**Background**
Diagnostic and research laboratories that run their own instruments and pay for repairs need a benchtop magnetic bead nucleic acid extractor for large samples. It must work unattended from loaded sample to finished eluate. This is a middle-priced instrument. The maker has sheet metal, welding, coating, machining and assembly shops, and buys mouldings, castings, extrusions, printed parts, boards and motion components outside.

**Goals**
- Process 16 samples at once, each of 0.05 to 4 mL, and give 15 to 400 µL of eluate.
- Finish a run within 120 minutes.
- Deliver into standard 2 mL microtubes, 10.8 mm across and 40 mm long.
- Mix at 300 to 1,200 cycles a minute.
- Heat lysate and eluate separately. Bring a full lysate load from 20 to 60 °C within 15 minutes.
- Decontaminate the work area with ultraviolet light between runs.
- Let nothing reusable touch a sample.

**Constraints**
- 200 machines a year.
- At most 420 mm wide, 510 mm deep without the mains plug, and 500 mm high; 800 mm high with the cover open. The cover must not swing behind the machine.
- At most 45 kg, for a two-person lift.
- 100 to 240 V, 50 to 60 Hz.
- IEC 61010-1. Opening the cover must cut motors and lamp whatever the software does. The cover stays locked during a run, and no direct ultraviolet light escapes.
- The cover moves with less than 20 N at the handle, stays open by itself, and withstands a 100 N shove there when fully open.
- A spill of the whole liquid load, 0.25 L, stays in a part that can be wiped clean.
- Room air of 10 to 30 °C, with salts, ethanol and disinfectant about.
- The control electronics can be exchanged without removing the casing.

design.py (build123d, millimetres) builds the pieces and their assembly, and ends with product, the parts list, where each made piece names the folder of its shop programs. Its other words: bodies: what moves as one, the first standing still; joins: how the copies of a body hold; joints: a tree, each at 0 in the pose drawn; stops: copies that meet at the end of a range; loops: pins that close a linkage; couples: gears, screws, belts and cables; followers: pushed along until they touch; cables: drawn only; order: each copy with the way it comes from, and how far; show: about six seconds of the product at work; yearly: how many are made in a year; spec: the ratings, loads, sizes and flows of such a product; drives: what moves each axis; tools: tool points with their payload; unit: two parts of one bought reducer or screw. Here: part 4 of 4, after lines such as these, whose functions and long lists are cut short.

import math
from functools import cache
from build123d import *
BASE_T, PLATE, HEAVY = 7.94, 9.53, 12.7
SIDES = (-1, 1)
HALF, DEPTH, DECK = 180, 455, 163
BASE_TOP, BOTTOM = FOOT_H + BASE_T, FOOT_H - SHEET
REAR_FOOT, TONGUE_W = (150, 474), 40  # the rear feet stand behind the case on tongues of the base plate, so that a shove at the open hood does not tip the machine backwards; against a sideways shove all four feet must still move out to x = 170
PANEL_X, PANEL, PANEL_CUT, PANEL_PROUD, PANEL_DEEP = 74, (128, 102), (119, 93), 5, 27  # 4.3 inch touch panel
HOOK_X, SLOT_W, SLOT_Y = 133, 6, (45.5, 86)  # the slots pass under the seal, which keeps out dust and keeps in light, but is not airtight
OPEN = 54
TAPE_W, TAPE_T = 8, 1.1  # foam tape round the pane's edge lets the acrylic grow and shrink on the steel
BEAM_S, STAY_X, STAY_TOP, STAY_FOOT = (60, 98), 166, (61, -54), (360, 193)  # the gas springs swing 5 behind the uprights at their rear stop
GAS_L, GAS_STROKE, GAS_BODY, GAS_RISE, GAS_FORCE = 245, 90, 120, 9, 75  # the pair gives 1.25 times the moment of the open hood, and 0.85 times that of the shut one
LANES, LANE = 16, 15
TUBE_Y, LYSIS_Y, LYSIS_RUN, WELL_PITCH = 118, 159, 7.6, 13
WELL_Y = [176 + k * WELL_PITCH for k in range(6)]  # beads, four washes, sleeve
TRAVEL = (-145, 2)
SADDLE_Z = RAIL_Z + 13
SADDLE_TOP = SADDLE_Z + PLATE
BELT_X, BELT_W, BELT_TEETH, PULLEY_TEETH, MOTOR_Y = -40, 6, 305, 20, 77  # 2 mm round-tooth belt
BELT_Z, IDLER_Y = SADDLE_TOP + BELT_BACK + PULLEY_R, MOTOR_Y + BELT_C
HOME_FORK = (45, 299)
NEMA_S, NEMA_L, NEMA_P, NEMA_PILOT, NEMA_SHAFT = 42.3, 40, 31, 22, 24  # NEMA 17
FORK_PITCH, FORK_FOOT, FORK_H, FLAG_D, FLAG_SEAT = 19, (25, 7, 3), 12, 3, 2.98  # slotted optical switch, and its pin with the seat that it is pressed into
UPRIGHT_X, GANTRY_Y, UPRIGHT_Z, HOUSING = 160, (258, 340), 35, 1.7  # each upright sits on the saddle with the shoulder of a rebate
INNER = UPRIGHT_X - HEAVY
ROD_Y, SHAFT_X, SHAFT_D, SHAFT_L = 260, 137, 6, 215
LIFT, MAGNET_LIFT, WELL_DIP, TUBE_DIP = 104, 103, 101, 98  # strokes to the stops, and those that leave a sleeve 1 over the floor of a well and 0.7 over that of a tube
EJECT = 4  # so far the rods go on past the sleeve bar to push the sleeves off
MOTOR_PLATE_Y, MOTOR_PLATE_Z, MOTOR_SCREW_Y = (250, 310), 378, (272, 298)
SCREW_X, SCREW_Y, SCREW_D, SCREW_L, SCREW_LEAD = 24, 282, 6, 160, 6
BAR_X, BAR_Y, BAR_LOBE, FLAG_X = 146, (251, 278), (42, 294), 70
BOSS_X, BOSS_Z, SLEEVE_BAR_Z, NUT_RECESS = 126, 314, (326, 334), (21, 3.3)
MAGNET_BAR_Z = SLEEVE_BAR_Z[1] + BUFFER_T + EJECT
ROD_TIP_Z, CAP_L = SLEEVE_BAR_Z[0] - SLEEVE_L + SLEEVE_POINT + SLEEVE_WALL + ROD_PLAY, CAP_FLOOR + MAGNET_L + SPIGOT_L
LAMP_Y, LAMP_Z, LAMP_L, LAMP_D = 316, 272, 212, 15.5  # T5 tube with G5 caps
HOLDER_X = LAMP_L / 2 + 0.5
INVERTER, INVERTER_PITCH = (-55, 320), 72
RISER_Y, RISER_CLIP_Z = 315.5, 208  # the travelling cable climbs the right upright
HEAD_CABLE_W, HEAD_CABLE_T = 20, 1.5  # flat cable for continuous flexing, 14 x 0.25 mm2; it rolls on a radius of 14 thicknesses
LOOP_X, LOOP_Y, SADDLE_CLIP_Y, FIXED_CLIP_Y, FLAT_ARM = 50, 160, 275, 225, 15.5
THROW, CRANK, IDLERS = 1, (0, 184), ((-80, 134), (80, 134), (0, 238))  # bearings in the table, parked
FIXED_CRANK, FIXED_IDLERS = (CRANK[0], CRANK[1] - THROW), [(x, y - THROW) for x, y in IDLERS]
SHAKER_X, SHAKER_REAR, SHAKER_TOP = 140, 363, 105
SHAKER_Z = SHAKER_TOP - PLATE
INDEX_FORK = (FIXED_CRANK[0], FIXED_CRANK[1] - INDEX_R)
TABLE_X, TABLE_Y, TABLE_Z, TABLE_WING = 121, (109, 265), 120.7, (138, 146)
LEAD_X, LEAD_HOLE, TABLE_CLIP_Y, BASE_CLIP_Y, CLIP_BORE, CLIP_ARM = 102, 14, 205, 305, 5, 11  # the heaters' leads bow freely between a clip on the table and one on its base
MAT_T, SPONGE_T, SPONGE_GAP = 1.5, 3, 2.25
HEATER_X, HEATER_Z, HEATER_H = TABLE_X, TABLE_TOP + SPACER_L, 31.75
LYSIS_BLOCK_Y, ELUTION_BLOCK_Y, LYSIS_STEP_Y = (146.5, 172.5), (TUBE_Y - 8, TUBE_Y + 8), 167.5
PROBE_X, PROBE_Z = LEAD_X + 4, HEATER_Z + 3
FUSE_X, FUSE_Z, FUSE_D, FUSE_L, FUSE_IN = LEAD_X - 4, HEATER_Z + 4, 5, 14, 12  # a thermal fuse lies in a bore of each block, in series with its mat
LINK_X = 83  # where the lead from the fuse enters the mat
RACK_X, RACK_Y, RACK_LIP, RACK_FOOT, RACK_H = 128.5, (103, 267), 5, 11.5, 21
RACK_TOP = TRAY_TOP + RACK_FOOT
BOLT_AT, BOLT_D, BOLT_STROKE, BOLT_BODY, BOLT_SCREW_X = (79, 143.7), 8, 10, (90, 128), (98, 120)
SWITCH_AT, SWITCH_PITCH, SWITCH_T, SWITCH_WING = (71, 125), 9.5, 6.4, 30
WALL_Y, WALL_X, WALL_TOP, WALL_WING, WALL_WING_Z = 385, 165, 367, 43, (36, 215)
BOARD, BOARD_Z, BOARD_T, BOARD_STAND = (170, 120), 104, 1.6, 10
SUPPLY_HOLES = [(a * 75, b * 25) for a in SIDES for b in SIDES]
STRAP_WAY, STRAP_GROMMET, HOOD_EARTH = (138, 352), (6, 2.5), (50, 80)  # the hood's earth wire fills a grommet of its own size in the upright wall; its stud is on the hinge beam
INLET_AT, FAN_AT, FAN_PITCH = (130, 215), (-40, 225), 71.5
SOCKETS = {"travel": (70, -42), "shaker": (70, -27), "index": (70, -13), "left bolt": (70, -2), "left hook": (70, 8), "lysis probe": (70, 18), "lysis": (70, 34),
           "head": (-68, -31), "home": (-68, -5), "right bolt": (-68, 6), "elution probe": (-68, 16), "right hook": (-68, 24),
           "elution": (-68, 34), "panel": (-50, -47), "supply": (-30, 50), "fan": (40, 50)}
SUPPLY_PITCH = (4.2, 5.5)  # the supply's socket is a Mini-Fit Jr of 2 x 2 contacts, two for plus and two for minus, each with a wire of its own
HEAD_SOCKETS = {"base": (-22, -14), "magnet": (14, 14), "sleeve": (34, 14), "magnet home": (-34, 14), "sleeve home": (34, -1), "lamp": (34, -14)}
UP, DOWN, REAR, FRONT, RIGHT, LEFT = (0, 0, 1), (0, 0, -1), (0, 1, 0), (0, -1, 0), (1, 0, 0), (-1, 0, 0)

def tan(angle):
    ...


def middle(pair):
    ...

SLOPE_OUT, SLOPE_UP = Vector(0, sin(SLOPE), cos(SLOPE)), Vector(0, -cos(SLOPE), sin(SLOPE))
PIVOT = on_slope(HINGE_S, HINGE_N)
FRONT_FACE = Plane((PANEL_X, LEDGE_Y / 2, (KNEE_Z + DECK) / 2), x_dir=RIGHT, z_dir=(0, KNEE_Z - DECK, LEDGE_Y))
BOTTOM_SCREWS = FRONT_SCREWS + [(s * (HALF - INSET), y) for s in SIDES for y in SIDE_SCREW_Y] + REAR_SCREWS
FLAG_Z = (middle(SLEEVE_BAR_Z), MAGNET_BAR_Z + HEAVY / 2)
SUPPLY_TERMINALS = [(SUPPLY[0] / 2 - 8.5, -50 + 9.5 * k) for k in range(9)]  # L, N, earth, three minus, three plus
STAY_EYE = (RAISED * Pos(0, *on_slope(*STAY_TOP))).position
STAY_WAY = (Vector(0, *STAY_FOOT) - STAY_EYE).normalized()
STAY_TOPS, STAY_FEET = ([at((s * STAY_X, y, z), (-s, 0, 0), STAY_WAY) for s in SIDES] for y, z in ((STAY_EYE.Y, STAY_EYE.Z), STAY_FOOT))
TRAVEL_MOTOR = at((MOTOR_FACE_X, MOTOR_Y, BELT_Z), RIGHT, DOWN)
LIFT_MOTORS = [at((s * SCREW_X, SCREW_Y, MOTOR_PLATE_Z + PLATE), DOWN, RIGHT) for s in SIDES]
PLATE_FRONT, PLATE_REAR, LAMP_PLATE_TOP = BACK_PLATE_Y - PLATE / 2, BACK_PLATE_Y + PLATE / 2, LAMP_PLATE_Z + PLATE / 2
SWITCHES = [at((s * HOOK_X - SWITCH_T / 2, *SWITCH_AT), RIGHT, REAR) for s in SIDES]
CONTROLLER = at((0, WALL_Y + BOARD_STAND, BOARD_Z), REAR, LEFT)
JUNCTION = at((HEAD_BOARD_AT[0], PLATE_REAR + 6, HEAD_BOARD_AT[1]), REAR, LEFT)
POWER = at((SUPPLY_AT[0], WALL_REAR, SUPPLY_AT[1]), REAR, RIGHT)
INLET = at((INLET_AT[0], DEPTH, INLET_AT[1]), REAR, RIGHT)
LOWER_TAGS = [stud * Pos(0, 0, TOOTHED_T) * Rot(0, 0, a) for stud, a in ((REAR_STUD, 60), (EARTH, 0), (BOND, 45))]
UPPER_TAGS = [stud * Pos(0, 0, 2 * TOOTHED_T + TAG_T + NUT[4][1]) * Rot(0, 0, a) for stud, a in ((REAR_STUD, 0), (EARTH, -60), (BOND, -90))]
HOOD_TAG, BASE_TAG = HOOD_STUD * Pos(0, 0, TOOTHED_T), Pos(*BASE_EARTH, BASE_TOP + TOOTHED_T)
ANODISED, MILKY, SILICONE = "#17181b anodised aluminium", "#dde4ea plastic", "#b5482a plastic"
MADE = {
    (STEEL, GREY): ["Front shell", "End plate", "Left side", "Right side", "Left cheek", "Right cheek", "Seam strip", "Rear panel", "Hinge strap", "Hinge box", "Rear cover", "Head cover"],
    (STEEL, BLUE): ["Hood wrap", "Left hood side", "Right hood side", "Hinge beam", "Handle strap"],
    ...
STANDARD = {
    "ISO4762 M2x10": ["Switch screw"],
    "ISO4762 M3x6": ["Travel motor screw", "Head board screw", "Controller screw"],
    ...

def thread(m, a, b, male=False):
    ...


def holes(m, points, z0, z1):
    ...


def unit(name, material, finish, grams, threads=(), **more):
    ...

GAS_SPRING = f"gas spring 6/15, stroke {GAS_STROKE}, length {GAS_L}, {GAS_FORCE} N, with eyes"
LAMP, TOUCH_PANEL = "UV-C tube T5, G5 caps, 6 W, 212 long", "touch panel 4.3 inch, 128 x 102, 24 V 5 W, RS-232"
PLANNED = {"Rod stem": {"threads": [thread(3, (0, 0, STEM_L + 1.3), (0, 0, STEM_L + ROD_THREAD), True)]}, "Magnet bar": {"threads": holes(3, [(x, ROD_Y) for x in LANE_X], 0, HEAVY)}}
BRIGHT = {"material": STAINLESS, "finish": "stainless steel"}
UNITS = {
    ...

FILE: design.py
    "Inverter": unit("potted lamp ballast 24 V 8 W", "PBT", "black plastic", 45),
    "Grommet": unit("rubber grommet, hole 20, bore 15, for 1.5 sheet", "rubber", "black rubber", 2),
    "Small grommet": unit("rubber grommet, hole 6, bore 2.5, for 1.5 sheet", "rubber", "black rubber", 0.4),
    "Large grommet": unit("rubber grommet, hole 35, bore 28, for 1.5 sheet", "rubber", "black rubber", 4),
    "Toothed washer": unit("toothed lock washer M4, 4.3 x 8 x 0.5", "zinc steel", "zinc steel", 0.15),
    "Power supply": unit("enclosed power supply 100-240 V to 24 V, 320 W, with terminal cover", "aluminium", "aluminium", 760, holes(4, SUPPLY_HOLES, 0, 4)),
    "Earth tag": unit("crimped ring tag M4 for 1.5 mm2", "copper", "tin", 1),
    "Fan": unit("fan 80 x 80 x 25, 24 V 2 W", "PBT", "black plastic", 74),
    "Mains inlet": unit("IEC 60320 C14 inlet 250 V 10 A, with switch and fuse T5A", "PA6", "black plastic", 30),
    "Touch panel": unit(TOUCH_PANEL, "ABS", "#34383d plastic", 220),
    "Touch panel glass": unit(TOUCH_PANEL, "glass", "#7f8aa0 plastic", 12),
    "Panel clamp": unit("screw clamp for a touch panel", "zinc steel", "zinc steel", 6, holes(3, [(5, 0)], -10, -17)),
    "Weld stud": unit("capacitor-discharge weld stud M4 x 10", "mild steel", "copper", 1, [thread(4, (0, 0, 1), (0, 0, 10), True)]),
    "Seal": unit("self-adhesive bulb seal 13 x 12 of soft sponge rubber, cut from the roll", "rubber EPDM", "black rubber", 60),
    "Window tape": unit(f"double-sided foam tape {TAPE_W} x {TAPE_T} with acrylic adhesive, black, cut from the roll", "foam", "black rubber", 5),
    "Hinge bush": unit("flanged sintered bush 6 x 10 x 6, flange 14 x 2", "sintered bronze", "bronze", 3),
    "Hinge pin": unit("shoulder screw 6 x 16, M5", "alloy steel", "blackened steel", 7, [thread(5, (0, 0, -2.4), (0, 0, -9.5), True)]),
    "Gas spring tube": unit(GAS_SPRING, "mild steel S235", "black paint", 66),
    "Gas spring rod": unit(GAS_SPRING, "steel C35", "chrome", 34),
    "Elution tube": unit("microtube 2 mL with hinged cap", "PP", MILKY, 1.1),
}


def copies(name, last=1, first=1):
    return [f"{name}-{k}" for k in range(first, last + 1)]


def put(way, travel, *names):
    """A step of assembly; a name without a number is a piece's only copy."""
    named = [c for name in names for c in ([name] if isinstance(name, str) else name)]
    return {"put": [c if c[-1].isdigit() or c[0] == "@" else f"{c}-1" for c in named], "from": list(way), "travel": travel}


def both_sides(name, count, travel, first=1, way=1):
    """Two steps: half of the copies from the left and half from the right, or with way -1 each from the middle."""
    return [put((s * way, 0, 0), travel, copies(name, first - 1 + (k + 1) * count // 2, first + k * count // 2)) for k, s in enumerate(SIDES)]


def along(path, *names):
    return {"put": put(UP, 0, *names)["put"], "path": [list(move) for move in path]}


def group(name, way, travel, first, *steps):
    """Built aside on its first piece, then put in as one."""
    return [{"group": name, "steps": [{"put": put(UP, 0, first)["put"]}, *steps]}, put(way, travel, f"@{name}")]


def earthed(way, k, nut):
    """The steps for earth tag k: its washer, the tag and its nut."""
    return [put(way, 16, name) for name in (f"Toothed washer-{k}", f"Earth tag-{k}", nut)]


def with_hood(way):
    return Vector(way).rotate(Axis.X, -OPEN)


HOOD_INSIDE, HOOD_UNDER, PANEL_OUT = with_hood(REAR), with_hood(-SLOPE_OUT), FRONT_FACE.z_dir
HANDS = list(zip((1, 2), SIDES, ("left", "right")))
ORDER = [
    {"put": ["Base plate-1"]}, put(DOWN, 25, copies("Foot", 4)), put(DOWN, 30, copies("Foot screw", 4)),
    put(UP, 20, "Ballast"), put(UP, 30, copies("Ballast screw", 2)),
    put(UP, 20, copies("Rail", 2)), put(UP, 20, copies("Rail screw", 20)), put(REAR, 100, copies("Carriage", 4)),
    put(UP, 20, "Fork-1"), put(UP, 20, copies("Fork screw", 2)),
    *group("saddle", UP, 20, "Saddle", put(UP, 20, "Travel flag", copies("Saddle pin", 2))), put(UP, 20, copies("Carriage screw", 16)),
    *group("travel drive", UP, 20, "Motor bracket", put(LEFT, 30, "Travel motor", "Travel motor shaft"), put(RIGHT, 15, copies("Travel motor screw", 4)), put(RIGHT, 25, "Pulley"), put(DOWN, 10, "Pulley set screw")),
    *group("idler", UP, 20, "Idler pin", put(LEFT, 22, "Idler pulley"), put(LEFT, 12, "Idler washer"), put(LEFT, 12, "Idler bracket"), put(LEFT, 10, "Idler nut")),
    # The endless belt is slipped over both pulleys, and the idler bracket is drawn back in its slots before its screws are tightened
    put(UP, 40, copies("Bracket screw", 4)), {"put": ["Belt-1"], "in_place": "wound"}, put(UP, 5, "Belt clamp", "Flat cable clamp-2"), put(UP, 15, copies("Belt clamp screw", 2), "Clip screw-2"),
    put(UP, 20, copies("Post", 4)), put(DOWN, 20, copies("Post foot screw", 4)), put(UP, 80, copies("Bumper", 4)),
    *group("shaker", UP, 60, "Shaker base",
           put(UP, 12, copies("Idler bearing outer", 3), copies("Idler bearing inner", 3)), put(DOWN, 15, "Fork-2"), put(DOWN, 15, copies("Fork screw", 4, 3)),
           put(DOWN, 30, "Shaker motor", "Shaker motor shaft"), put(UP, 20, copies("Shaker motor screw", 4)),
           *group("crank", UP, 25, "Drive eccentric", put(UP, 20, "Index pin")), put(REAR, 12, "Eccentric set screw"),
           put(UP, 15, copies("Idler eccentric", 3)), put(DOWN, 10, copies("Journal washer", 3)), put(DOWN, 15, copies("Journal screw", 3)),
           *group("table", UP, 20, "Shaker table",
                  put(DOWN, 12, copies("Idler bearing outer", 6, 4), copies("Idler bearing inner", 6, 4), "Crank bearing outer", "Crank bearing inner"),
                  put(UP, 20, copies("Block pin", 2), copies("Rack pin", 2)), put(UP, 10, copies("Heater spacer", 6), copies("Tray standoff", 6)),
                  *group("lysis", UP, 10, "Lysis block", put(DOWN, 5, "Lysis heater"), put(DOWN, 5, "Lysis pad"), put(REAR, 15, "Probe-1", "Thermal fuse-1")),
                  *group("elution", UP, 10, "Elution block", put(DOWN, 5, "Elution heater"), put(DOWN, 5, "Elution pad"), put(REAR, 15, "Probe-2", "Thermal fuse-2")),
                  put(DOWN, 25, copies("Block screw", 6)), put(DOWN, 10, copies("Cable clip", 2)), put(DOWN, 12, copies("Clip screw", 6, 5))),
           put(UP, 10, copies("Journal washer", 6, 4)), put(UP, 40, copies("Journal screw", 6, 4)), put(UP, 10, copies("Cable clip", 4, 3)), put(UP, 12, copies("Clip screw", 8, 7)),
           put(UP, 10, copies("Apron standoff", 2)), put(DOWN, 10, "Flat cable clamp-1", copies("Cable hanger", 2)), put(DOWN, 20, copies("Apron standoff screw", 2), "Clip screw-1", copies("Clip screw", 4, 3))),
    put(UP, 25, copies("Post head screw", 4)), put(UP, 30, "Spill tray"), put(UP, 15, copies("Sealing washer", 6)), put(UP, 20, copies("Tray screw", 6)),
    *[{"put": [f"{name} bead-1"], "in_place": "poured"} for name in ("Lysis", "Elution")],
    *group("lock", FRONT, 20, "Lock plate", put(FRONT, 10, copies("Lock solenoid", 2), copies("Lock bolt", 2)), put(REAR, 10, copies("Solenoid screw", 4)),
           *[put((s, 0, 0), 10, f"Hood switch-{k}", f"Hood switch lever-{k}") for k, s, _ in HANDS], *both_sides("Switch screw", 4, 15)), put(FRONT, 15, copies("Lock plate screw", 3)),
    *group("bulkhead", UP, 20, "Bulkhead",
           put(UP, 5, copies("Bulkhead nut", 4)), put(REAR, 5, copies("Bulkhead nut", 6, 5)), put(FRONT, 5, copies("Bulkhead nut", 10, 7)), *both_sides("Stay nut", 2, 5, 3), put(FRONT, 20, copies("Controller standoff", 6), copies("Earth stud", 3, 2)),
           put(FRONT, 10, copies("Grommet", 3), "Large grommet", "Small grommet"), put(REAR, 20, "Controller", "Power supply"), put(REAR, 10, copies("Controller screw", 6)), put(FRONT, 10, copies("Supply screw", 4)),
           *[step for k in (2, 3) for step in earthed(REAR, k, f"Lower earth nut-{k}") + earthed(REAR, k + 3, f"Earth nut-{k}")]),
    put(DOWN, 15, copies("Bulkhead screw", 4)), *earthed(UP, 8, "Earth screw"),
    *[step for k, s, hand in HANDS for step in group(f"{hand} stay", UP, 300, [f"Gas spring tube-{k}", f"Gas spring rod-{k}"], put((s, 0, 0), 10, f"Stay bush-{k}", f"Stay bush-{k + 2}"))],
    *[along([(-s * 21, 0, 0), (0, 0, 20), (0, -100, 0)], f"Stay screw-{k + 2}") for k, s, _ in HANDS],
    along([(0, 0, 15), (0, -60, 0), (0, 0, 200)], "Apron"), put(UP, 25, copies("Apron foot screw", 2)), put(FRONT, 10, copies("Apron screw", 2)),

    *group("left upright", LEFT, 10, "Left upright", put(RIGHT, 10, copies("Upright pin", 2))), put(LEFT, 25, copies("Saddle screw", 3)), put(RIGHT, 6, "Shaft block-1", "Guard bar"),
    *group("lamp plate", RIGHT, 10, "Lamp plate", put(DOWN, 10, copies("Lamp holder", 2)), put(UP, 10, "Inverter"), put(UP, 20, copies("Holder screw", 4), copies("Inverter screw", 2)),
           {**put(DOWN, 30, "UV lamp", copies("UV lamp cap", 2)), "turn": {"at": [0, LAMP_Y, LAMP_Z], "axis": list(RIGHT), "angle": 90}}),
    *group("back plate", RIGHT, 10, "Back plate", put(FRONT, 10, copies("Fork", 4, 3)), put(FRONT, 15, copies("Fork screw", 8, 5)),
           put(REAR, 10, copies("Board pillar", 4)), put(REAR, 10, "Head board"), put(REAR, 10, copies("Head board screw", 4))),
    put(LEFT, 25, copies("Upright screw", 6)), *group("right upright", RIGHT, 10, "Right upright", put(LEFT, 10, copies("Upright pin", 4, 3))),
    put(RIGHT, 25, copies("Saddle screw", 6, 4)), put(LEFT, 6, "Shaft block-2", "Flat cable clamp-3"), put(RIGHT, 25, copies("Upright screw", 13, 7)), put(LEFT, 10, "Clip nut"),
    put(UP, 20, copies("Guide shaft", 2)), put(FRONT, 10, copies("Shaft set screw", 2)), put(UP, 205, copies("Buffer", 2)),
    *group("sleeve bar", UP, 150, "Sleeve bar", put(DOWN, 15, copies("Ball bush", 2)), put(REAR, 10, "Lift flag-1"), put(UP, 5, "Lead nut-1", copies("Buffer", 4, 3)),
           put(DOWN, 25, copies("Sleeve nut screw", 4)), put(DOWN, 10, copies("Sleeve nose", LANES)), put(DOWN, 8, copies("Nose O-ring", LANES))),
    *group("magnet bar", UP, 190, "Magnet bar", put(UP, 15, copies("Ball bush", 4, 3)), put(REAR, 10, "Lift flag-2"), put(UP, 5, "Lead nut-2"), put(DOWN, 20, copies("Magnet nut screw", 4)),
           put(DOWN, 12, copies("Rod stem", LANES)), put(DOWN, 5, copies("Magnet", LANES)), put(DOWN, 25, copies("Rod cap", LANES))),
    *group("lift drives", UP, 210, "Motor plate", put(UP, 165, copies("Lift motor", 2), copies("Lead screw", 2)), put(DOWN, 15, copies("Lift motor screw", 8)), put(DOWN, 5, copies("Buffer", 6, 5))),
    *both_sides("Motor plate screw", 4, 25), put(FRONT, 10, copies("Shaft set screw", 4, 3)), put(UP, 130, "Head cover"), put(UP, 12, copies("Cover screw", 4)),

    *group("rear", REAR, 60, "Rear panel", *both_sides("Cheek nut", 2, 5, way=-1), put(FRONT, 5, copies("Inlet nut", 2), copies("Rear cover nut", 4)),
           *group("hinge strap", FRONT, 60, "Hinge strap", *both_sides("Cheek nut", 2, 5, 3, -1), put(-SLOPE_OUT, 5, copies("Fixed leaf nut", 4))), put(FRONT, 60, "Hinge box"),
           put(REAR, 40, "Mains inlet", "Earth stud-1"), put(REAR, 12, copies("Inlet screw", 2)),
           *earthed(FRONT, 1, "Lower earth nut-1"), *earthed(FRONT, 4, "Earth nut-1"),
           put(FRONT, 10, "Fan"), put(REAR, 40, copies("Fan screw", 4)), put(FRONT, 10, copies("Fan nut", 4)),
           put(SLOPE_OUT, 10, copies("Fixed leaf", 2)), put(SLOPE_OUT, 20, copies("Fixed leaf screw", 4))), put(REAR, 10, copies("Bulkhead top screw", 4)),
    *group("left side", LEFT, 30, "Left side", put(UP, 10, "Left cheek"), put(RIGHT, 10, "Seam strip-1")),
    *group("right side", RIGHT, 30, "Right side", put(UP, 10, "Right cheek"), put(LEFT, 10, "Seam strip-2")), *both_sides("Cheek screw", 4, 10),
    *group("front", FRONT, 100, "Front shell", *both_sides("End plate", 2, 10), put(PANEL_OUT, 35, "Touch panel", "Touch panel glass"),
           *[along([PANEL_OUT * 2.2, (s * 10, 0, 0), (0, 100, 0)], copies("Panel clamp", 2 * k, 2 * k - 1)) for k, s, _ in HANDS], put(-PANEL_OUT, 60, copies("Panel clamp screw", 4))),
    *both_sides("Seam screw", 4, 10), put(DOWN, 12, copies("Bottom screw", len(BOTTOM_SCREWS))), put(REAR, 10, "Rear cover"), put(REAR, 10, copies("Rear cover screw", 4)),
    *group("hood", UP, 100, "Hood wrap", *group("hinge beam", HOOD_UNDER, 60, "Hinge beam", *both_sides("Stay nut", 2, 5), put(-HOOD_UNDER, 20, "Earth stud-4")),
           put(HOOD_INSIDE, 40, copies("Weld stud", 4)), put(LEFT, 20, "Left hood side"), put(RIGHT, 20, "Right hood side"), put(HOOD_INSIDE, 40, "Window tape"), put(HOOD_INSIDE, 40, "Window"), put(with_hood(FRONT), 10, "Handle"),
           *[along([HOOD_INSIDE * 30, with_hood(DOWN) * 60], names) for names in ("Handle strap", copies("Handle screw", 2))], along([HOOD_INSIDE * 25, with_hood(RIGHT) * 6, with_hood(DOWN) * 60], copies("Hook", 2)),
           put(HOOD_INSIDE, 12, copies("Hook washer", 4)), put(HOOD_INSIDE, 12, copies("Hook nut", 4)), put(with_hood(DOWN), 15, "Seal"),
           put(with_hood(SLOPE_OUT), 10, copies("Hood leaf", 2)), put(HOOD_UNDER, 14, copies("Hood leaf screw", 4)), *earthed(HOOD_UNDER, 7, "Earth nut-4"),
           put(RIGHT, 8, "Hinge bush-1", "Hinge bush-3"), put(LEFT, 8, "Hinge bush-2", "Hinge bush-4")), put(LEFT, 30, copies("Hinge pin", 2)),
    *[along([(-s * 30, 0, 0), (0, 0, 20), (0, -200, 0)], f"Stay screw-{k}") for k, s, _ in HANDS],

    {"group": "rack", "steps": [{"put": ["Rack-1"]}, put(REAR, 25, copies("Plunger", LANES), copies("Plunger ball", LANES))]}, along([(0, 0, 23), (0, -270, 0)], "@rack"), put(UP, 22, copies("Rack screw", 4)),
    put(UP, 45, copies("Elution tube", LANES)),
    *[step for k in range(1, LANES + 1) for step in [{"group": f"lane {k}", "steps": [{"put": [f"Cartridge-{k}"]}, put(UP, 75, f"Sleeve-{k}")]}, along([(0, 0, 48), (0, -200, 0)], f"@lane {k}")]],
]


def listed(steps):
    return [c for step in steps for c in (listed(step["steps"]) if "steps" in step else step["put"]) if c[0] != "@"]


def every(*names):
    """All copies of these pieces; a name with a number stands for that copy alone."""
    return [c for c in listed(ORDER) if c in names or c.rsplit("-", 1)[0] in names]


def joined(how, to, *names):
    return [[c, to if to[-1].isdigit() else f"{to}-1", how] for c in every(*names)]


def paired(how, a, b, count):
    return [[f"{a}-{k}", f"{b}-{k}", how] for k in range(1, count + 1)]


def hinge(name, on, point, axis, **more):
    return {"name": name, "type": "hinge", "on": on, "moves": name, "at": list(point), "axis": list(axis), **more}


def slide(name, on, point, axis, limits, **more):
    return {**hinge(name, on, point, axis, **more), "type": "slide", "range": list(limits)}


def lead(d, body, *corners, finish="black rubber"):
    """A cable through corners that are rounded to three diameters and a little, or to a fourth number; a body's name among them hands it over to that body."""
    points = []
    for c in corners:
        body, points = (c, points) if isinstance(c, str) else (body, points + [(body, Vector(c[:3]), c[3] if len(c) > 3 else 3 * d + 0.4)])
    ways = [(b[1] - a[1]).normalized() for a, b in zip(points, points[1:])]
    through = [(*points[0][:2], ways[0])]
    for (on, p, radius), u, v in zip(points[1:], ways, ways[1:]):
        back = radius * tan(u.get_angle(v) / 2)
        through += [(on, p - u * back, u), (on, p + v * back, v)] if back > 0.1 else [(on, p, u)]
    return {"d": d, "finish": finish, "through": [[on, [round(c, 2) for c in p], [round(c, 3) for c in way]] for on, p, way in through + [(*points[-1][:2], ways[-1])]]}


def spot(place, *point):
    return tuple((place * Pos(*point)).position)


def plug(board, uv, rise):
    """The last two corners of a cable that comes straight down on a socket."""
    return spot(board, *uv, rise), spot(board, *uv, BOARD_T)


def to_controller(x, z, socket, rise, y, pin=0.0):
    """From y along the grommet's axis at x and z, and round to the socket, or to a pin beside its middle."""
    return (x, y, z), (x, WALL_Y + BOARD_STAND + rise, z), *plug(CONTROLLER, (SOCKETS[socket][0] + pin, SOCKETS[socket][1]), rise)


def off_table(side, start, down, u, v):
    """From a mat or a probe down through the table at y = down, then through both clips at u, v from their middle, with a slack bow between them."""
    x, high, low = side * (LEAD_X + u), TABLE_Z - CLIP_BORE / 2 - 1.2 + v, SHAKER_TOP + CLIP_BORE / 2 + 1.2 + v
    return (start, (start[0], down, start[2]), (start[0], down, high), (x, TABLE_CLIP_Y - 7, high), (x, TABLE_CLIP_Y + 15, high, 20),
            "frame", (x - side * 24, middle((TABLE_CLIP_Y, BASE_CLIP_Y)), middle((high, low)), 30), (x, BASE_CLIP_Y - 15, low, 20), (x, BASE_CLIP_Y + 12, low))


def terminal(k, rise=20):
    return spot(POWER, *SUPPLY_TERMINALS[k], 19.5 + rise), spot(POWER, *SUPPLY_TERMINALS[k], 19.5)


def into_tag(place, run=32):
    """The last two corners of a wire that is crimped in a ring tag."""
    return spot(place, run, 0, 2.5), spot(place, 17, 0, 2.5)


def both_bars(z):
    return {"sleeve bar": z, "magnet bar": z}


MOTOR_PLUG, EARTH_GREEN = (0, -NEMA_S / 2 - 5, 5 - NEMA_L), "#6fa82e plastic"
SHAKER_PLUG, RISER_X = spot(Pos(*FIXED_CRANK, SHAKER_Z) * Rot(0, 0, 180), *MOTOR_PLUG), INNER - HEAD_CABLE_T / 2
LOOP_TOP, LOOP_LOW = SHAKER_Z - HEAD_CABLE_T / 2, SADDLE_TOP + HEAD_CABLE_T / 2
LOOP_R = (LOOP_TOP - LOOP_LOW) / 2 - 0.5
MAT_Z, STAY_L = HEATER_Z - MAT_T / 2, (Vector(0, *STAY_FOOT) - STAY_EYE).length
HEATERS = list(zip(SIDES, ("lysis", "elution"), (LYSIS_BLOCK_Y[1], ELUTION_BLOCK_Y[1])))

product = {
    "name": "Magnetic bead nucleic acid extractor, 16 channels",
    "yearly": 200,  # machines; cartridges and sleeves are used once, so far more of them are moulded than this counts
    "pieces": {
        **{name: {"folder": name.lower().replace(" ", "_"), "material": material, "finish": finish, **PLANNED.get(name, {})} for (material, finish), names in MADE.items() for name in names},
        **{name: {"bought": size, **(BRIGHT if size.startswith(("ISO7380", "ISO10642")) else {})} for size, names in STANDARD.items() for name in names},
        **UNITS,
    },
    "bodies": {
        "frame": ["Base plate-1"],
        "hood": every("Hood wrap", "Left hood side", "Right hood side", "Hinge beam", "Window tape", "Window", "Handle", "Handle strap", "Handle screw", "Weld stud", "Hook", "Hook washer", "Hook nut", "Seal", "Hood leaf", "Hood leaf screw",
                      "Hinge bush", "Earth stud-4", "Toothed washer-7", "Earth tag-7", "Earth nut-4", *copies("Stay nut", 2), *copies("Stay bush", 2), *copies("Stay screw", 2)),
        **{f"{hand} stay": [f"Gas spring tube-{k}"] for k, _, hand in HANDS},
        **{f"{hand} stay rod": [f"Gas spring rod-{k}"] for k, _, hand in HANDS},
        **{f"{hand} bolt": [f"Lock bolt-{k}"] for k, _, hand in HANDS},
        **{f"{hand} switch lever": [f"Hood switch lever-{k}"] for k, _, hand in HANDS},
        "gantry": every("Carriage", "Saddle", "Travel flag", "Saddle pin", "Carriage screw", "Belt clamp", "Belt clamp screw", *copies("Flat cable clamp", 3, 2), "Clip screw-2", "Clip nut", "Left upright", "Right upright",
                        "Upright pin", "Saddle screw", "Upright screw", "Shaft block", "Guide shaft", "Shaft set screw", *copies("Buffer", 2), *copies("Buffer", 6, 5), "Guard bar", "Lamp plate", "Lamp holder", "Holder screw",
                        "UV lamp", "UV lamp cap", "Inverter", "Inverter screw", "Back plate", *copies("Fork", 4, 3), *copies("Fork screw", 8, 5), "Board pillar", "Head board", "Head board screw",
                        "Motor plate", "Motor plate screw", "Lift motor", "Lift motor screw", "Head cover", "Cover screw"),
        "travel rotor": every("Travel motor shaft", "Pulley", "Pulley set screw"),
        "belt idler": ["Idler pulley-1"],
        "sleeve bar": every("Sleeve bar", *copies("Ball bush", 2), "Lift flag-1", "Lead nut-1", "Sleeve nut screw", "Sleeve nose", "Nose O-ring", *copies("Buffer", 4, 3)),
        "magnet bar": every("Magnet bar", *copies("Ball bush", 4, 3), "Lift flag-2", "Lead nut-2", "Magnet nut screw", "Rod stem", "Magnet", "Rod cap"),
        "sleeve screw": ["Lead screw-1"],
        "magnet screw": ["Lead screw-2"],
        "shaker": every("Shaker motor shaft", "Drive eccentric", "Index pin", "Eccentric set screw", "Crank bearing inner"),
        "table": every("Shaker table", "Crank bearing outer", *copies("Idler bearing outer", 6, 4), "Heater spacer", "Lysis block", "Elution block", "Lysis heater", "Elution heater", "Probe", "Block screw",
                       "Block pin", "Lysis pad", "Elution pad", "Thermal fuse", *copies("Cable clip", 2), *copies("Clip screw", 6, 5),
                       "Tray standoff", "Spill tray", "Sealing washer", "Tray screw", "Lysis bead", "Elution bead", "Rack pin", "Rack", "Rack screw", "Plunger", "Plunger ball", "Cartridge", "Sleeve", "Elution tube"),
        **{f"eccentric {k}": [f"Idler eccentric-{k}", *[f"{name}-{k + up}" for name in ("Idler bearing inner", "Journal washer", "Journal screw") for up in (0, 3)]] for k in (1, 2, 3)},
    },
    "joins": [
        *joined("weld", "Front shell", "End plate"), *joined("weld", "Left side", "Left cheek", "Seam strip-1"), *joined("weld", "Right side", "Right cheek", "Seam strip-2"),
        *joined("weld", "Hood wrap", "Left hood side", "Right hood side", "Hinge beam", *copies("Weld stud", 4)), *joined("weld", "Hinge beam", "Left hood side", "Right hood side"),
        *joined("weld", "Rear panel", "Hinge strap", "Hinge box"), *joined("weld", "Hinge strap", "Hinge box"),
        *joined("glue", "Hood wrap", "Window tape", "Seal"), *joined("glue", "Window tape", "Window"), *joined("glue", "Lysis heater", "Lysis block", "Lysis pad"), *joined("glue", "Elution heater", "Elution block", "Elution pad"),
        *joined("glue", "Lysis block", "Thermal fuse-1", "Lysis bead"), *joined("glue", "Elution block", "Thermal fuse-2", "Elution bead"), *joined("glue", "Spill tray", "Lysis bead", "Elution bead"),
        *paired("glue", "Buffer", "Shaft block", 2), *joined("glue", "Sleeve bar", *copies("Buffer", 4, 3)), *joined("glue", "Motor plate", *copies("Buffer", 6, 5)),
        *paired("glue", "Rod cap", "Rod stem", LANES), *paired("glue", "Magnet", "Rod stem", LANES), *paired("press", "Bumper", "Post", 4),
        *joined("press", "Saddle", "Travel flag", "Saddle pin"), *joined("press", "Drive eccentric", "Index pin"), *joined("glue", "Drive eccentric", "Crank bearing inner"),
        *joined("press", "Sleeve bar", "Lift flag-1", "Sleeve nose"), *joined("press", "Magnet bar", "Lift flag-2"),
        *joined("glue", "Sleeve bar", *copies("Ball bush", 2)), *joined("glue", "Magnet bar", *copies("Ball bush", 4, 3)), *joined("glue", "Guard bar", "Left upright", "Right upright"),
        *joined("press", "Shaker base", *copies("Idler bearing outer", 3)), *joined("press", "Shaker table", "Crank bearing outer", *copies("Idler bearing outer", 6, 4), "Block pin", "Rack pin"),
        *paired("press", "Idler bearing inner", "Idler eccentric", 3), *joined("press", "Left upright", *copies("Upright pin", 2)), *joined("press", "Right upright", *copies("Upright pin", 4, 3)),
        *joined("press", "Bulkhead", "Bulkhead nut", "Controller standoff", *copies("Earth stud", 3, 2), *copies("Stay nut", 4, 3)), *joined("snap", "Bulkhead", "Grommet", "Large grommet", "Small grommet"),
        *joined("press", "Rear panel", *copies("Cheek nut", 2), "Inlet nut", "Rear cover nut", "Earth stud-1"), *joined("press", "Hinge strap", *copies("Cheek nut", 4, 3), "Fixed leaf nut"),
        *joined("press", "Hinge beam", "Earth stud-4", *copies("Stay nut", 2)),
        *joined("press", "Hood leaf-1", *copies("Hinge bush", 2)), *joined("press", "Hood leaf-2", *copies("Hinge bush", 4, 3)),
        *joined("glue", "Touch panel", "Touch panel glass"), *joined("glue", "UV lamp", "UV lamp cap"),
        *paired("snap", "Cartridge", "Plunger ball", LANES), *joined("rests", "Elution block", "Elution tube"), *paired("rests", "Sleeve", "Cartridge", LANES),
    ],

    "joints": [
        hinge("hood", "frame", (0, *PIVOT), LEFT, range=[-OPEN, 0], holds_by=["Gas spring tube-1", "Gas spring rod-1"]),
        *[hinge(f"{hand} stay", "hood", spot(STAY_TOPS[k - 1], 0, 0, GAS_RISE), RIGHT) for k, _, hand in HANDS],
        *[slide(f"{hand} stay rod", f"{hand} stay", spot(STAY_FEET[k - 1], 0, 0, GAS_RISE), STAY_WAY, (GAS_L - GAS_STROKE - STAY_L, GAS_L - STAY_L)) for k, _, hand in HANDS],
        *[slide(f"{hand} bolt", "frame", (s * BOLT_BODY[1], *BOLT_AT), (s, 0, 0), (0, BOLT_STROKE)) for _, s, hand in HANDS],
        *[hinge(f"{hand} switch lever", "frame", spot(SWITCHES[k - 1], -8.6, 7.6, SWITCH_T / 2), LEFT, range=[0, 10.5]) for k, _, hand in HANDS],
        slide("gantry", "frame", (0, middle(GANTRY_Y), SADDLE_Z), REAR, TRAVEL),
        hinge("travel rotor", "frame", (BELT_X, MOTOR_Y, BELT_Z), RIGHT),
        hinge("belt idler", "frame", (BELT_X, IDLER_Y, BELT_Z), RIGHT),
        slide("sleeve bar", "gantry", (0, ROD_Y, SLEEVE_BAR_Z[0]), UP, (-LIFT, EJECT)),
        slide("magnet bar", "gantry", (0, ROD_Y, MAGNET_BAR_Z), UP, (-MAGNET_LIFT, 1), after={"gantry": LYSIS_Y - ROD_Y, "sleeve bar": EJECT - MAGNET_LIFT}),
        *[hinge(f"{bar} screw", "gantry", (s * SCREW_X, SCREW_Y, MOTOR_PLATE_Z), UP) for s, bar in zip(SIDES, ("sleeve", "magnet"))],
        hinge("shaker", "frame", (*FIXED_CRANK, SHAKER_TOP), UP),
        hinge("table", "shaker", (*CRANK, TABLE_Z), UP),
        *[hinge(f"eccentric {k}", "frame", (*point, SHAKER_TOP), UP) for k, point in enumerate(FIXED_IDLERS, 1)],
    ],
    "loops": [
        *[{"between": [f"{hand} stay rod", "frame"], "at": list(spot(STAY_FEET[k - 1], 0, 0, GAS_RISE)), "axis": list(RIGHT)} for k, _, hand in HANDS],
        *[{"between": [f"eccentric {k}", "table"], "at": [*point, TABLE_Z], "axis": list(UP)} for k, point in enumerate(IDLERS, 1)],
    ],
    "couples": [
        {"follows": "travel rotor", "drive": "gantry", "ratio": 360 / (2 * PULLEY_TEETH), "between": ["Pulley-1", "Belt clamp-1"], "belt": "Belt-1"},
        {"follows": "belt idler", "drive": "travel rotor", "between": ["Idler pulley-1", "Pulley-1"], "belt": "Belt-1"},
        *[{"follows": f"{bar} screw", "drive": f"{bar} bar", "ratio": -360 / SCREW_LEAD, "between": [f"Lead screw-{k}", f"Lead nut-{k}"], "unit": True} for k, bar in ((1, "sleeve"), (2, "magnet"))],
    ],
    "followers": [{"joint": f"{hand} switch lever", "between": [f"Hood switch lever-{k}", f"Hook-{k}"], "toward": -1} for k, _, hand in HANDS],
    "stops": [
        {"joint": "hood", "at": 0, "between": ["Hood leaf-1", "Fixed leaf-1"]}, {"joint": "hood", "at": -OPEN, "between": ["Hook-1", "Lock plate-1"]},
        {"joint": "gantry", "at": TRAVEL[0], "between": ["Saddle-1", "Bumper-1"]}, {"joint": "gantry", "at": TRAVEL[1], "between": ["Saddle-1", "Bumper-2"]},
        {"joint": "sleeve bar", "at": -LIFT, "between": ["Ball bush-1", "Buffer-1"]}, {"joint": "sleeve bar", "at": EJECT, "between": ["Buffer-3", "Magnet bar-1"]},
        {"joint": "magnet bar", "at": -MAGNET_LIFT, "between": ["Magnet bar-1", "Buffer-3"]}, {"joint": "magnet bar", "at": 1, "between": ["Ball bush-3", "Buffer-5"]},
    ],
    "drives": [
        {"joint": "gantry", "by": ["Travel motor-1", "Travel motor shaft-1"], "rated": 26, "peak": 65, "speed": 100},
        {"joint": "sleeve bar", "by": ["Lift motor-1", "Lead screw-1"], "rated": 90, "peak": 150, "speed": 100},
        {"joint": "magnet bar", "by": ["Lift motor-2", "Lead screw-2"], "rated": 90, "peak": 150, "speed": 50},
        {"joint": "shaker", "by": ["Shaker motor-1", "Shaker motor shaft-1"], "rated": 0.2, "peak": 0.42, "speed": 7200},
        *[{"joint": f"{hand} bolt", "by": [f"Lock solenoid-{k}", f"Lock bolt-{k}"], "rated": 4, "peak": 4, "speed": 100} for k, _, hand in HANDS],
    ],
    "tools": [{"on": "Sleeve bar-1", "at": [0, ROD_Y, ROD_TIP_Z], "payload_kg": 0.05}, {"on": "Rack-1", "at": [0, middle(RACK_Y), RACK_TOP], "payload_kg": 0.25}],  # sleeves with beads; samples and reagents
    # Rails:
    #   mains 100-240 V, 4 A: fused, switched inlet to the supply; earth to the rear panel's stud, on to the bulkhead's, and from there to the supply, the hood and the base plate
    #     the seats of studs, tags and panel screws are left bare, so each panel is bonded by its screws
    #   24 V, 13 A: supply to the controller by two wires of 1.3 mm2 a pole; feeds the heaters (fused 6.3 A and 3.15 A), the bolts, fan and touch panel (2 A), and the two rails below
    #   24 V switched, 5 A: through two relays in series, each held by the switch under one hook, and an inrush limiter; feeds all four stepper drivers and the lamp (1 A), so either switch cuts them
    #     the processor reads both switches and the rail behind each relay; it lets the second relay close only when these agree
    #   5 V, 1 A: step-down converter on the controller; forks, logic and thermistors
    # Drivers and inputs, with the socket that their cable ends in:
    #   travel motor, shaker motor (1.7 A): a stepper driver each, "travel" and "shaker"; their forks "home" and "index"
    #   both lift motors (1.7 A), their forks and the lamp ballast: two stepper drivers and a low-side switch, "head", through the head board
    #   heaters (4.2 A and 2.1 A): low-side switches, "lysis" and "elution"; thermistors "lysis probe" and "elution probe"
    #     the plus lead of each runs through the thermal fuse in its block, which opens at 133 C whatever switch, processor or thermistor do
    #   bolts, fan: low-side switches, "left bolt", "right bolt" and "fan"; hood switches "left hook" and "right hook", whose plugs fit no other socket; touch panel, 24 V and RS-232, "panel"
    "cables": [
        lead(4, "frame", spot(TRAVEL_MOTOR, *MOTOR_PLUG), (-93.5, 34, BELT_Z), *to_controller(-115.5, 74.5, "travel", 26, 34)),
        lead(4, "frame", SHAKER_PLUG, (SHAKER_PLUG[0], 228, SHAKER_PLUG[2]), (-22, 228, 78), *to_controller(-108.5, 74.5, "shaker", 31, 228)),
        lead(2, "frame", (*INDEX_FORK, SHAKER_Z - FORK_FOOT[2]), (*INDEX_FORK, 80), *to_controller(-107.5, 80, "index", 22, INDEX_FORK[1])),
        lead(3, "frame", (-112, BOLT_AT[0], BOLT_AT[1] - 9), *to_controller(-112, 83, "left bolt", 26, BOLT_AT[0])),
        *[lead(3, "frame", spot(SWITCHES[k - 1], 0.8, -9.2, SWITCH_T / 2), (s * HOOK_X, SWITCH_AT[0] + 0.8, z), *to_controller(s * 116.5, z, f"{hand} hook", rise, 90)) for (k, s, hand), z, rise in zip(HANDS, (80, 86), (31, 36))],
        lead(2, "frame", (HOME_FORK[0], HOME_FORK[1] + 3.5, BASE_TOP + 1.5), (HOME_FORK[0], 358, BASE_TOP + 1.5), *to_controller(113, 73, "home", 22, 358)),
        lead(3, "frame", (113, BOLT_AT[0], BOLT_AT[1] - 9), *to_controller(113, 83, "right bolt", 26, BOLT_AT[0])),
        lead(4, "frame", spot(FRONT_FACE.location, 42, -14, -PANEL_DEEP), *to_controller(116, 78, "panel", 38, 56)),
        *[lead(2, "table", *off_table(side, start, y + 8.5, 1.05 * s, 0.7), *to_controller(side * (112 + 2 * s), 125, name, 29 + 2 * s, 345, 2 * s * side), finish=SILICONE)
          for side, name, y in HEATERS for s, start in zip(SIDES, ((side * (FUSE_X + 1.2), y + FUSE_L - FUSE_IN, FUSE_Z), (side * (LEAD_X + 0.5), y - 0.5, MAT_Z)))],
        *[lead(2, "table", (side * (FUSE_X - 1.2), y + FUSE_L - FUSE_IN, FUSE_Z), (side * (FUSE_X - 1.2), y + 9, FUSE_Z), (side * LINK_X, y + 9, MAT_Z), (side * LINK_X, y - 0.5, MAT_Z), finish=SILICONE) for side, _, y in HEATERS],
        *[lead(2, "table", *off_table(side, (side * PROBE_X, y + 5, PROBE_Z), y + 11.5, 0, -1.2), *to_controller(side * 112, 119, f"{name} probe", 22, 350)) for side, name, y in HEATERS],
        lead(HEAD_CABLE_T, "gantry", *plug(JUNCTION, HEAD_SOCKETS["base"], 30)[::-1], (134, 346, 337), (134, 338, 312), (134, 338, 285), (RISER_X, RISER_Y, 225), (RISER_X, RISER_Y, LOOP_LOW),
             (LOOP_X, RISER_Y, LOOP_LOW), (LOOP_X, SADDLE_CLIP_Y - 10, LOOP_LOW), "frame", (LOOP_X, LOOP_Y, LOOP_LOW, LOOP_R), (LOOP_X, LOOP_Y, LOOP_TOP, LOOP_R), (LOOP_X, 260, LOOP_TOP),
             *to_controller(107, 78, "head", 32, 345), finish="grey plastic"),
        *[lead(4, "gantry", spot(motor, *MOTOR_PLUG), (s * SCREW_X, PLATE_REAR + 6 + rise, MOTOR_PLATE_Z + PLATE + NEMA_L - 5), *plug(JUNCTION, HEAD_SOCKETS[bar], rise))
          for motor, s, bar, rise in zip(LIFT_MOTORS, SIDES, ("sleeve", "magnet"), (30, 24))],
        lead(2, "gantry", (FLAG_X, PLATE_FRONT - 1.5, FLAG_Z[1] + 3.5), (FLAG_X, PLATE_FRONT - 1.5, 360), (128, 290, 360), (128, 334, 360), *plug(JUNCTION, HEAD_SOCKETS["magnet home"], 18)),
        lead(2, "gantry", (-FLAG_X, PLATE_FRONT - 1.5, FLAG_Z[0] + 3.5), (-FLAG_X, 290, 362), (-FLAG_X, 334, 362), *plug(JUNCTION, HEAD_SOCKETS["sleeve home"], 18)),
        lead(3, "gantry", (INVERTER[0] + 30, 326, 311), (-8, 326, 311), (-8, 338, 337), *plug(JUNCTION, HEAD_SOCKETS["lamp"], 22)),
        *[lead(2, "gantry", (INVERTER[0] + s * 30, LAMP_Y, 311), (s * (HOLDER_X + 20), LAMP_Y, 311), (s * (HOLDER_X + 20), LAMP_Y, LAMP_Z), (s * (HOLDER_X + 10), LAMP_Y, LAMP_Z)) for s in SIDES],
        *[lead(1.4, "frame", (FAN_AT[0] - s * 1.25, 440, FAN_AT[1] - 39.8), *plug(CONTROLLER, (SOCKETS["fan"][0] + s * 1.25, SOCKETS["fan"][1]), 45), finish=colour) for s, colour in zip(SIDES, ("red plastic", "black plastic"))],
        *[lead(3, "frame", *terminal(k, rise)[::-1], *plug(CONTROLLER, (SOCKETS["supply"][0] + s * SUPPLY_PITCH[0] / 2, SOCKETS["supply"][1] + row * SUPPLY_PITCH[1] / 2), rise + 11), finish=colour)
          for s, colour, wires in ((-1, "red plastic", ((7, 20), (8, 16))), (1, "black plastic", ((4, 28), (5, 24)))) for row, (k, rise) in zip(SIDES, wires)],
        *[lead(2.5, "frame", spot(INLET, s * 4, 14, -32), spot(INLET, s * 4, 14, -47), (96 + 3 * s, 408, 240), (96 + 3 * s, *terminal(k)[0][1:]), *terminal(k), finish=colour) for k, s, colour in ((0, 1, "brown plastic"), (1, -1, "blue plastic"))],
        lead(2.5, "frame", spot(INLET, 0, -11.5, -32), spot(INLET, 0, -11.5, -50), spot(LOWER_TAGS[0], 34, 0, 48), *into_tag(LOWER_TAGS[0], 34), finish=EARTH_GREEN),
        lead(2.5, "frame", *into_tag(UPPER_TAGS[0])[::-1], *into_tag(LOWER_TAGS[1]), finish=EARTH_GREEN),
        lead(2.5, "frame", *into_tag(LOWER_TAGS[2], 36)[::-1], (84, *terminal(2)[0][1:]), *terminal(2), finish=EARTH_GREEN),
        lead(2.5, "frame", *into_tag(UPPER_TAGS[2], 27)[::-1], (152, 408, 340), (STRAP_WAY[0], 408, STRAP_WAY[1]), (STRAP_WAY[0], 370, STRAP_WAY[1]), (125, 370, 385),
             "hood", spot(HOOD_TAG, 35, 0, 26), *into_tag(HOOD_TAG, 35), finish=EARTH_GREEN),
        lead(2.5, "frame", *into_tag(UPPER_TAGS[1])[::-1], (*into_tag(UPPER_TAGS[1])[0][:2], 70), *into_tag(BASE_TAG), finish=EARTH_GREEN),
    ],
    "order": ORDER,
    "show": [
        {"move": {"gantry": LYSIS_Y - ROD_Y, "shaker": 1080}, "seconds": 0.8},
        {"move": both_bars(-WELL_DIP), "seconds": 0.8},
        {"move": both_bars(0), "seconds": 0.7},
        {"move": {"gantry": WELL_Y[1] - THROW - ROD_Y}, "seconds": 0.4},
        {"move": both_bars(-WELL_DIP), "seconds": 0.7},
        {"move": {"magnet bar": -40}, "seconds": 0.5},
        {"move": {"shaker": 2520}, "seconds": 0.8},
        {"move": both_bars(0), "seconds": 0.6},
        {"move": {"gantry": TUBE_Y - ROD_Y}, "seconds": 0.7},
        {"move": both_bars(-TUBE_DIP), "seconds": 0.7},
        {"move": {"magnet bar": -40}, "seconds": 0.4},
        {"move": {"sleeve bar": 8 - TUBE_DIP}, "seconds": 0.2},
        {"move": {"sleeve bar": -TUBE_DIP}, "seconds": 0.2},
        {"move": {"magnet bar": -TUBE_DIP}, "seconds": 0.4},
        {"move": both_bars(0), "seconds": 0.6},
        {"move": {"gantry": 0}, "seconds": 0.8},
        {"move": {"hood": -OPEN}, "seconds": 1},
        {"move": {"left bolt": BOLT_STROKE, "right bolt": BOLT_STROKE}, "seconds": 0.2},
        {"move": {"left bolt": 0, "right bolt": 0}, "seconds": 0.2},
        {"move": {"hood": 0}, "seconds": 0.9},
    ],
    "spec": {"grams": 40300, "size": [2 * HALF, REAR_FOOT[1] + TONGUE_W / 2, None], "volts": 230, "watts": 320, "hot": {"Lysis heater-1": 110, "Elution heater-1": 100}},
}
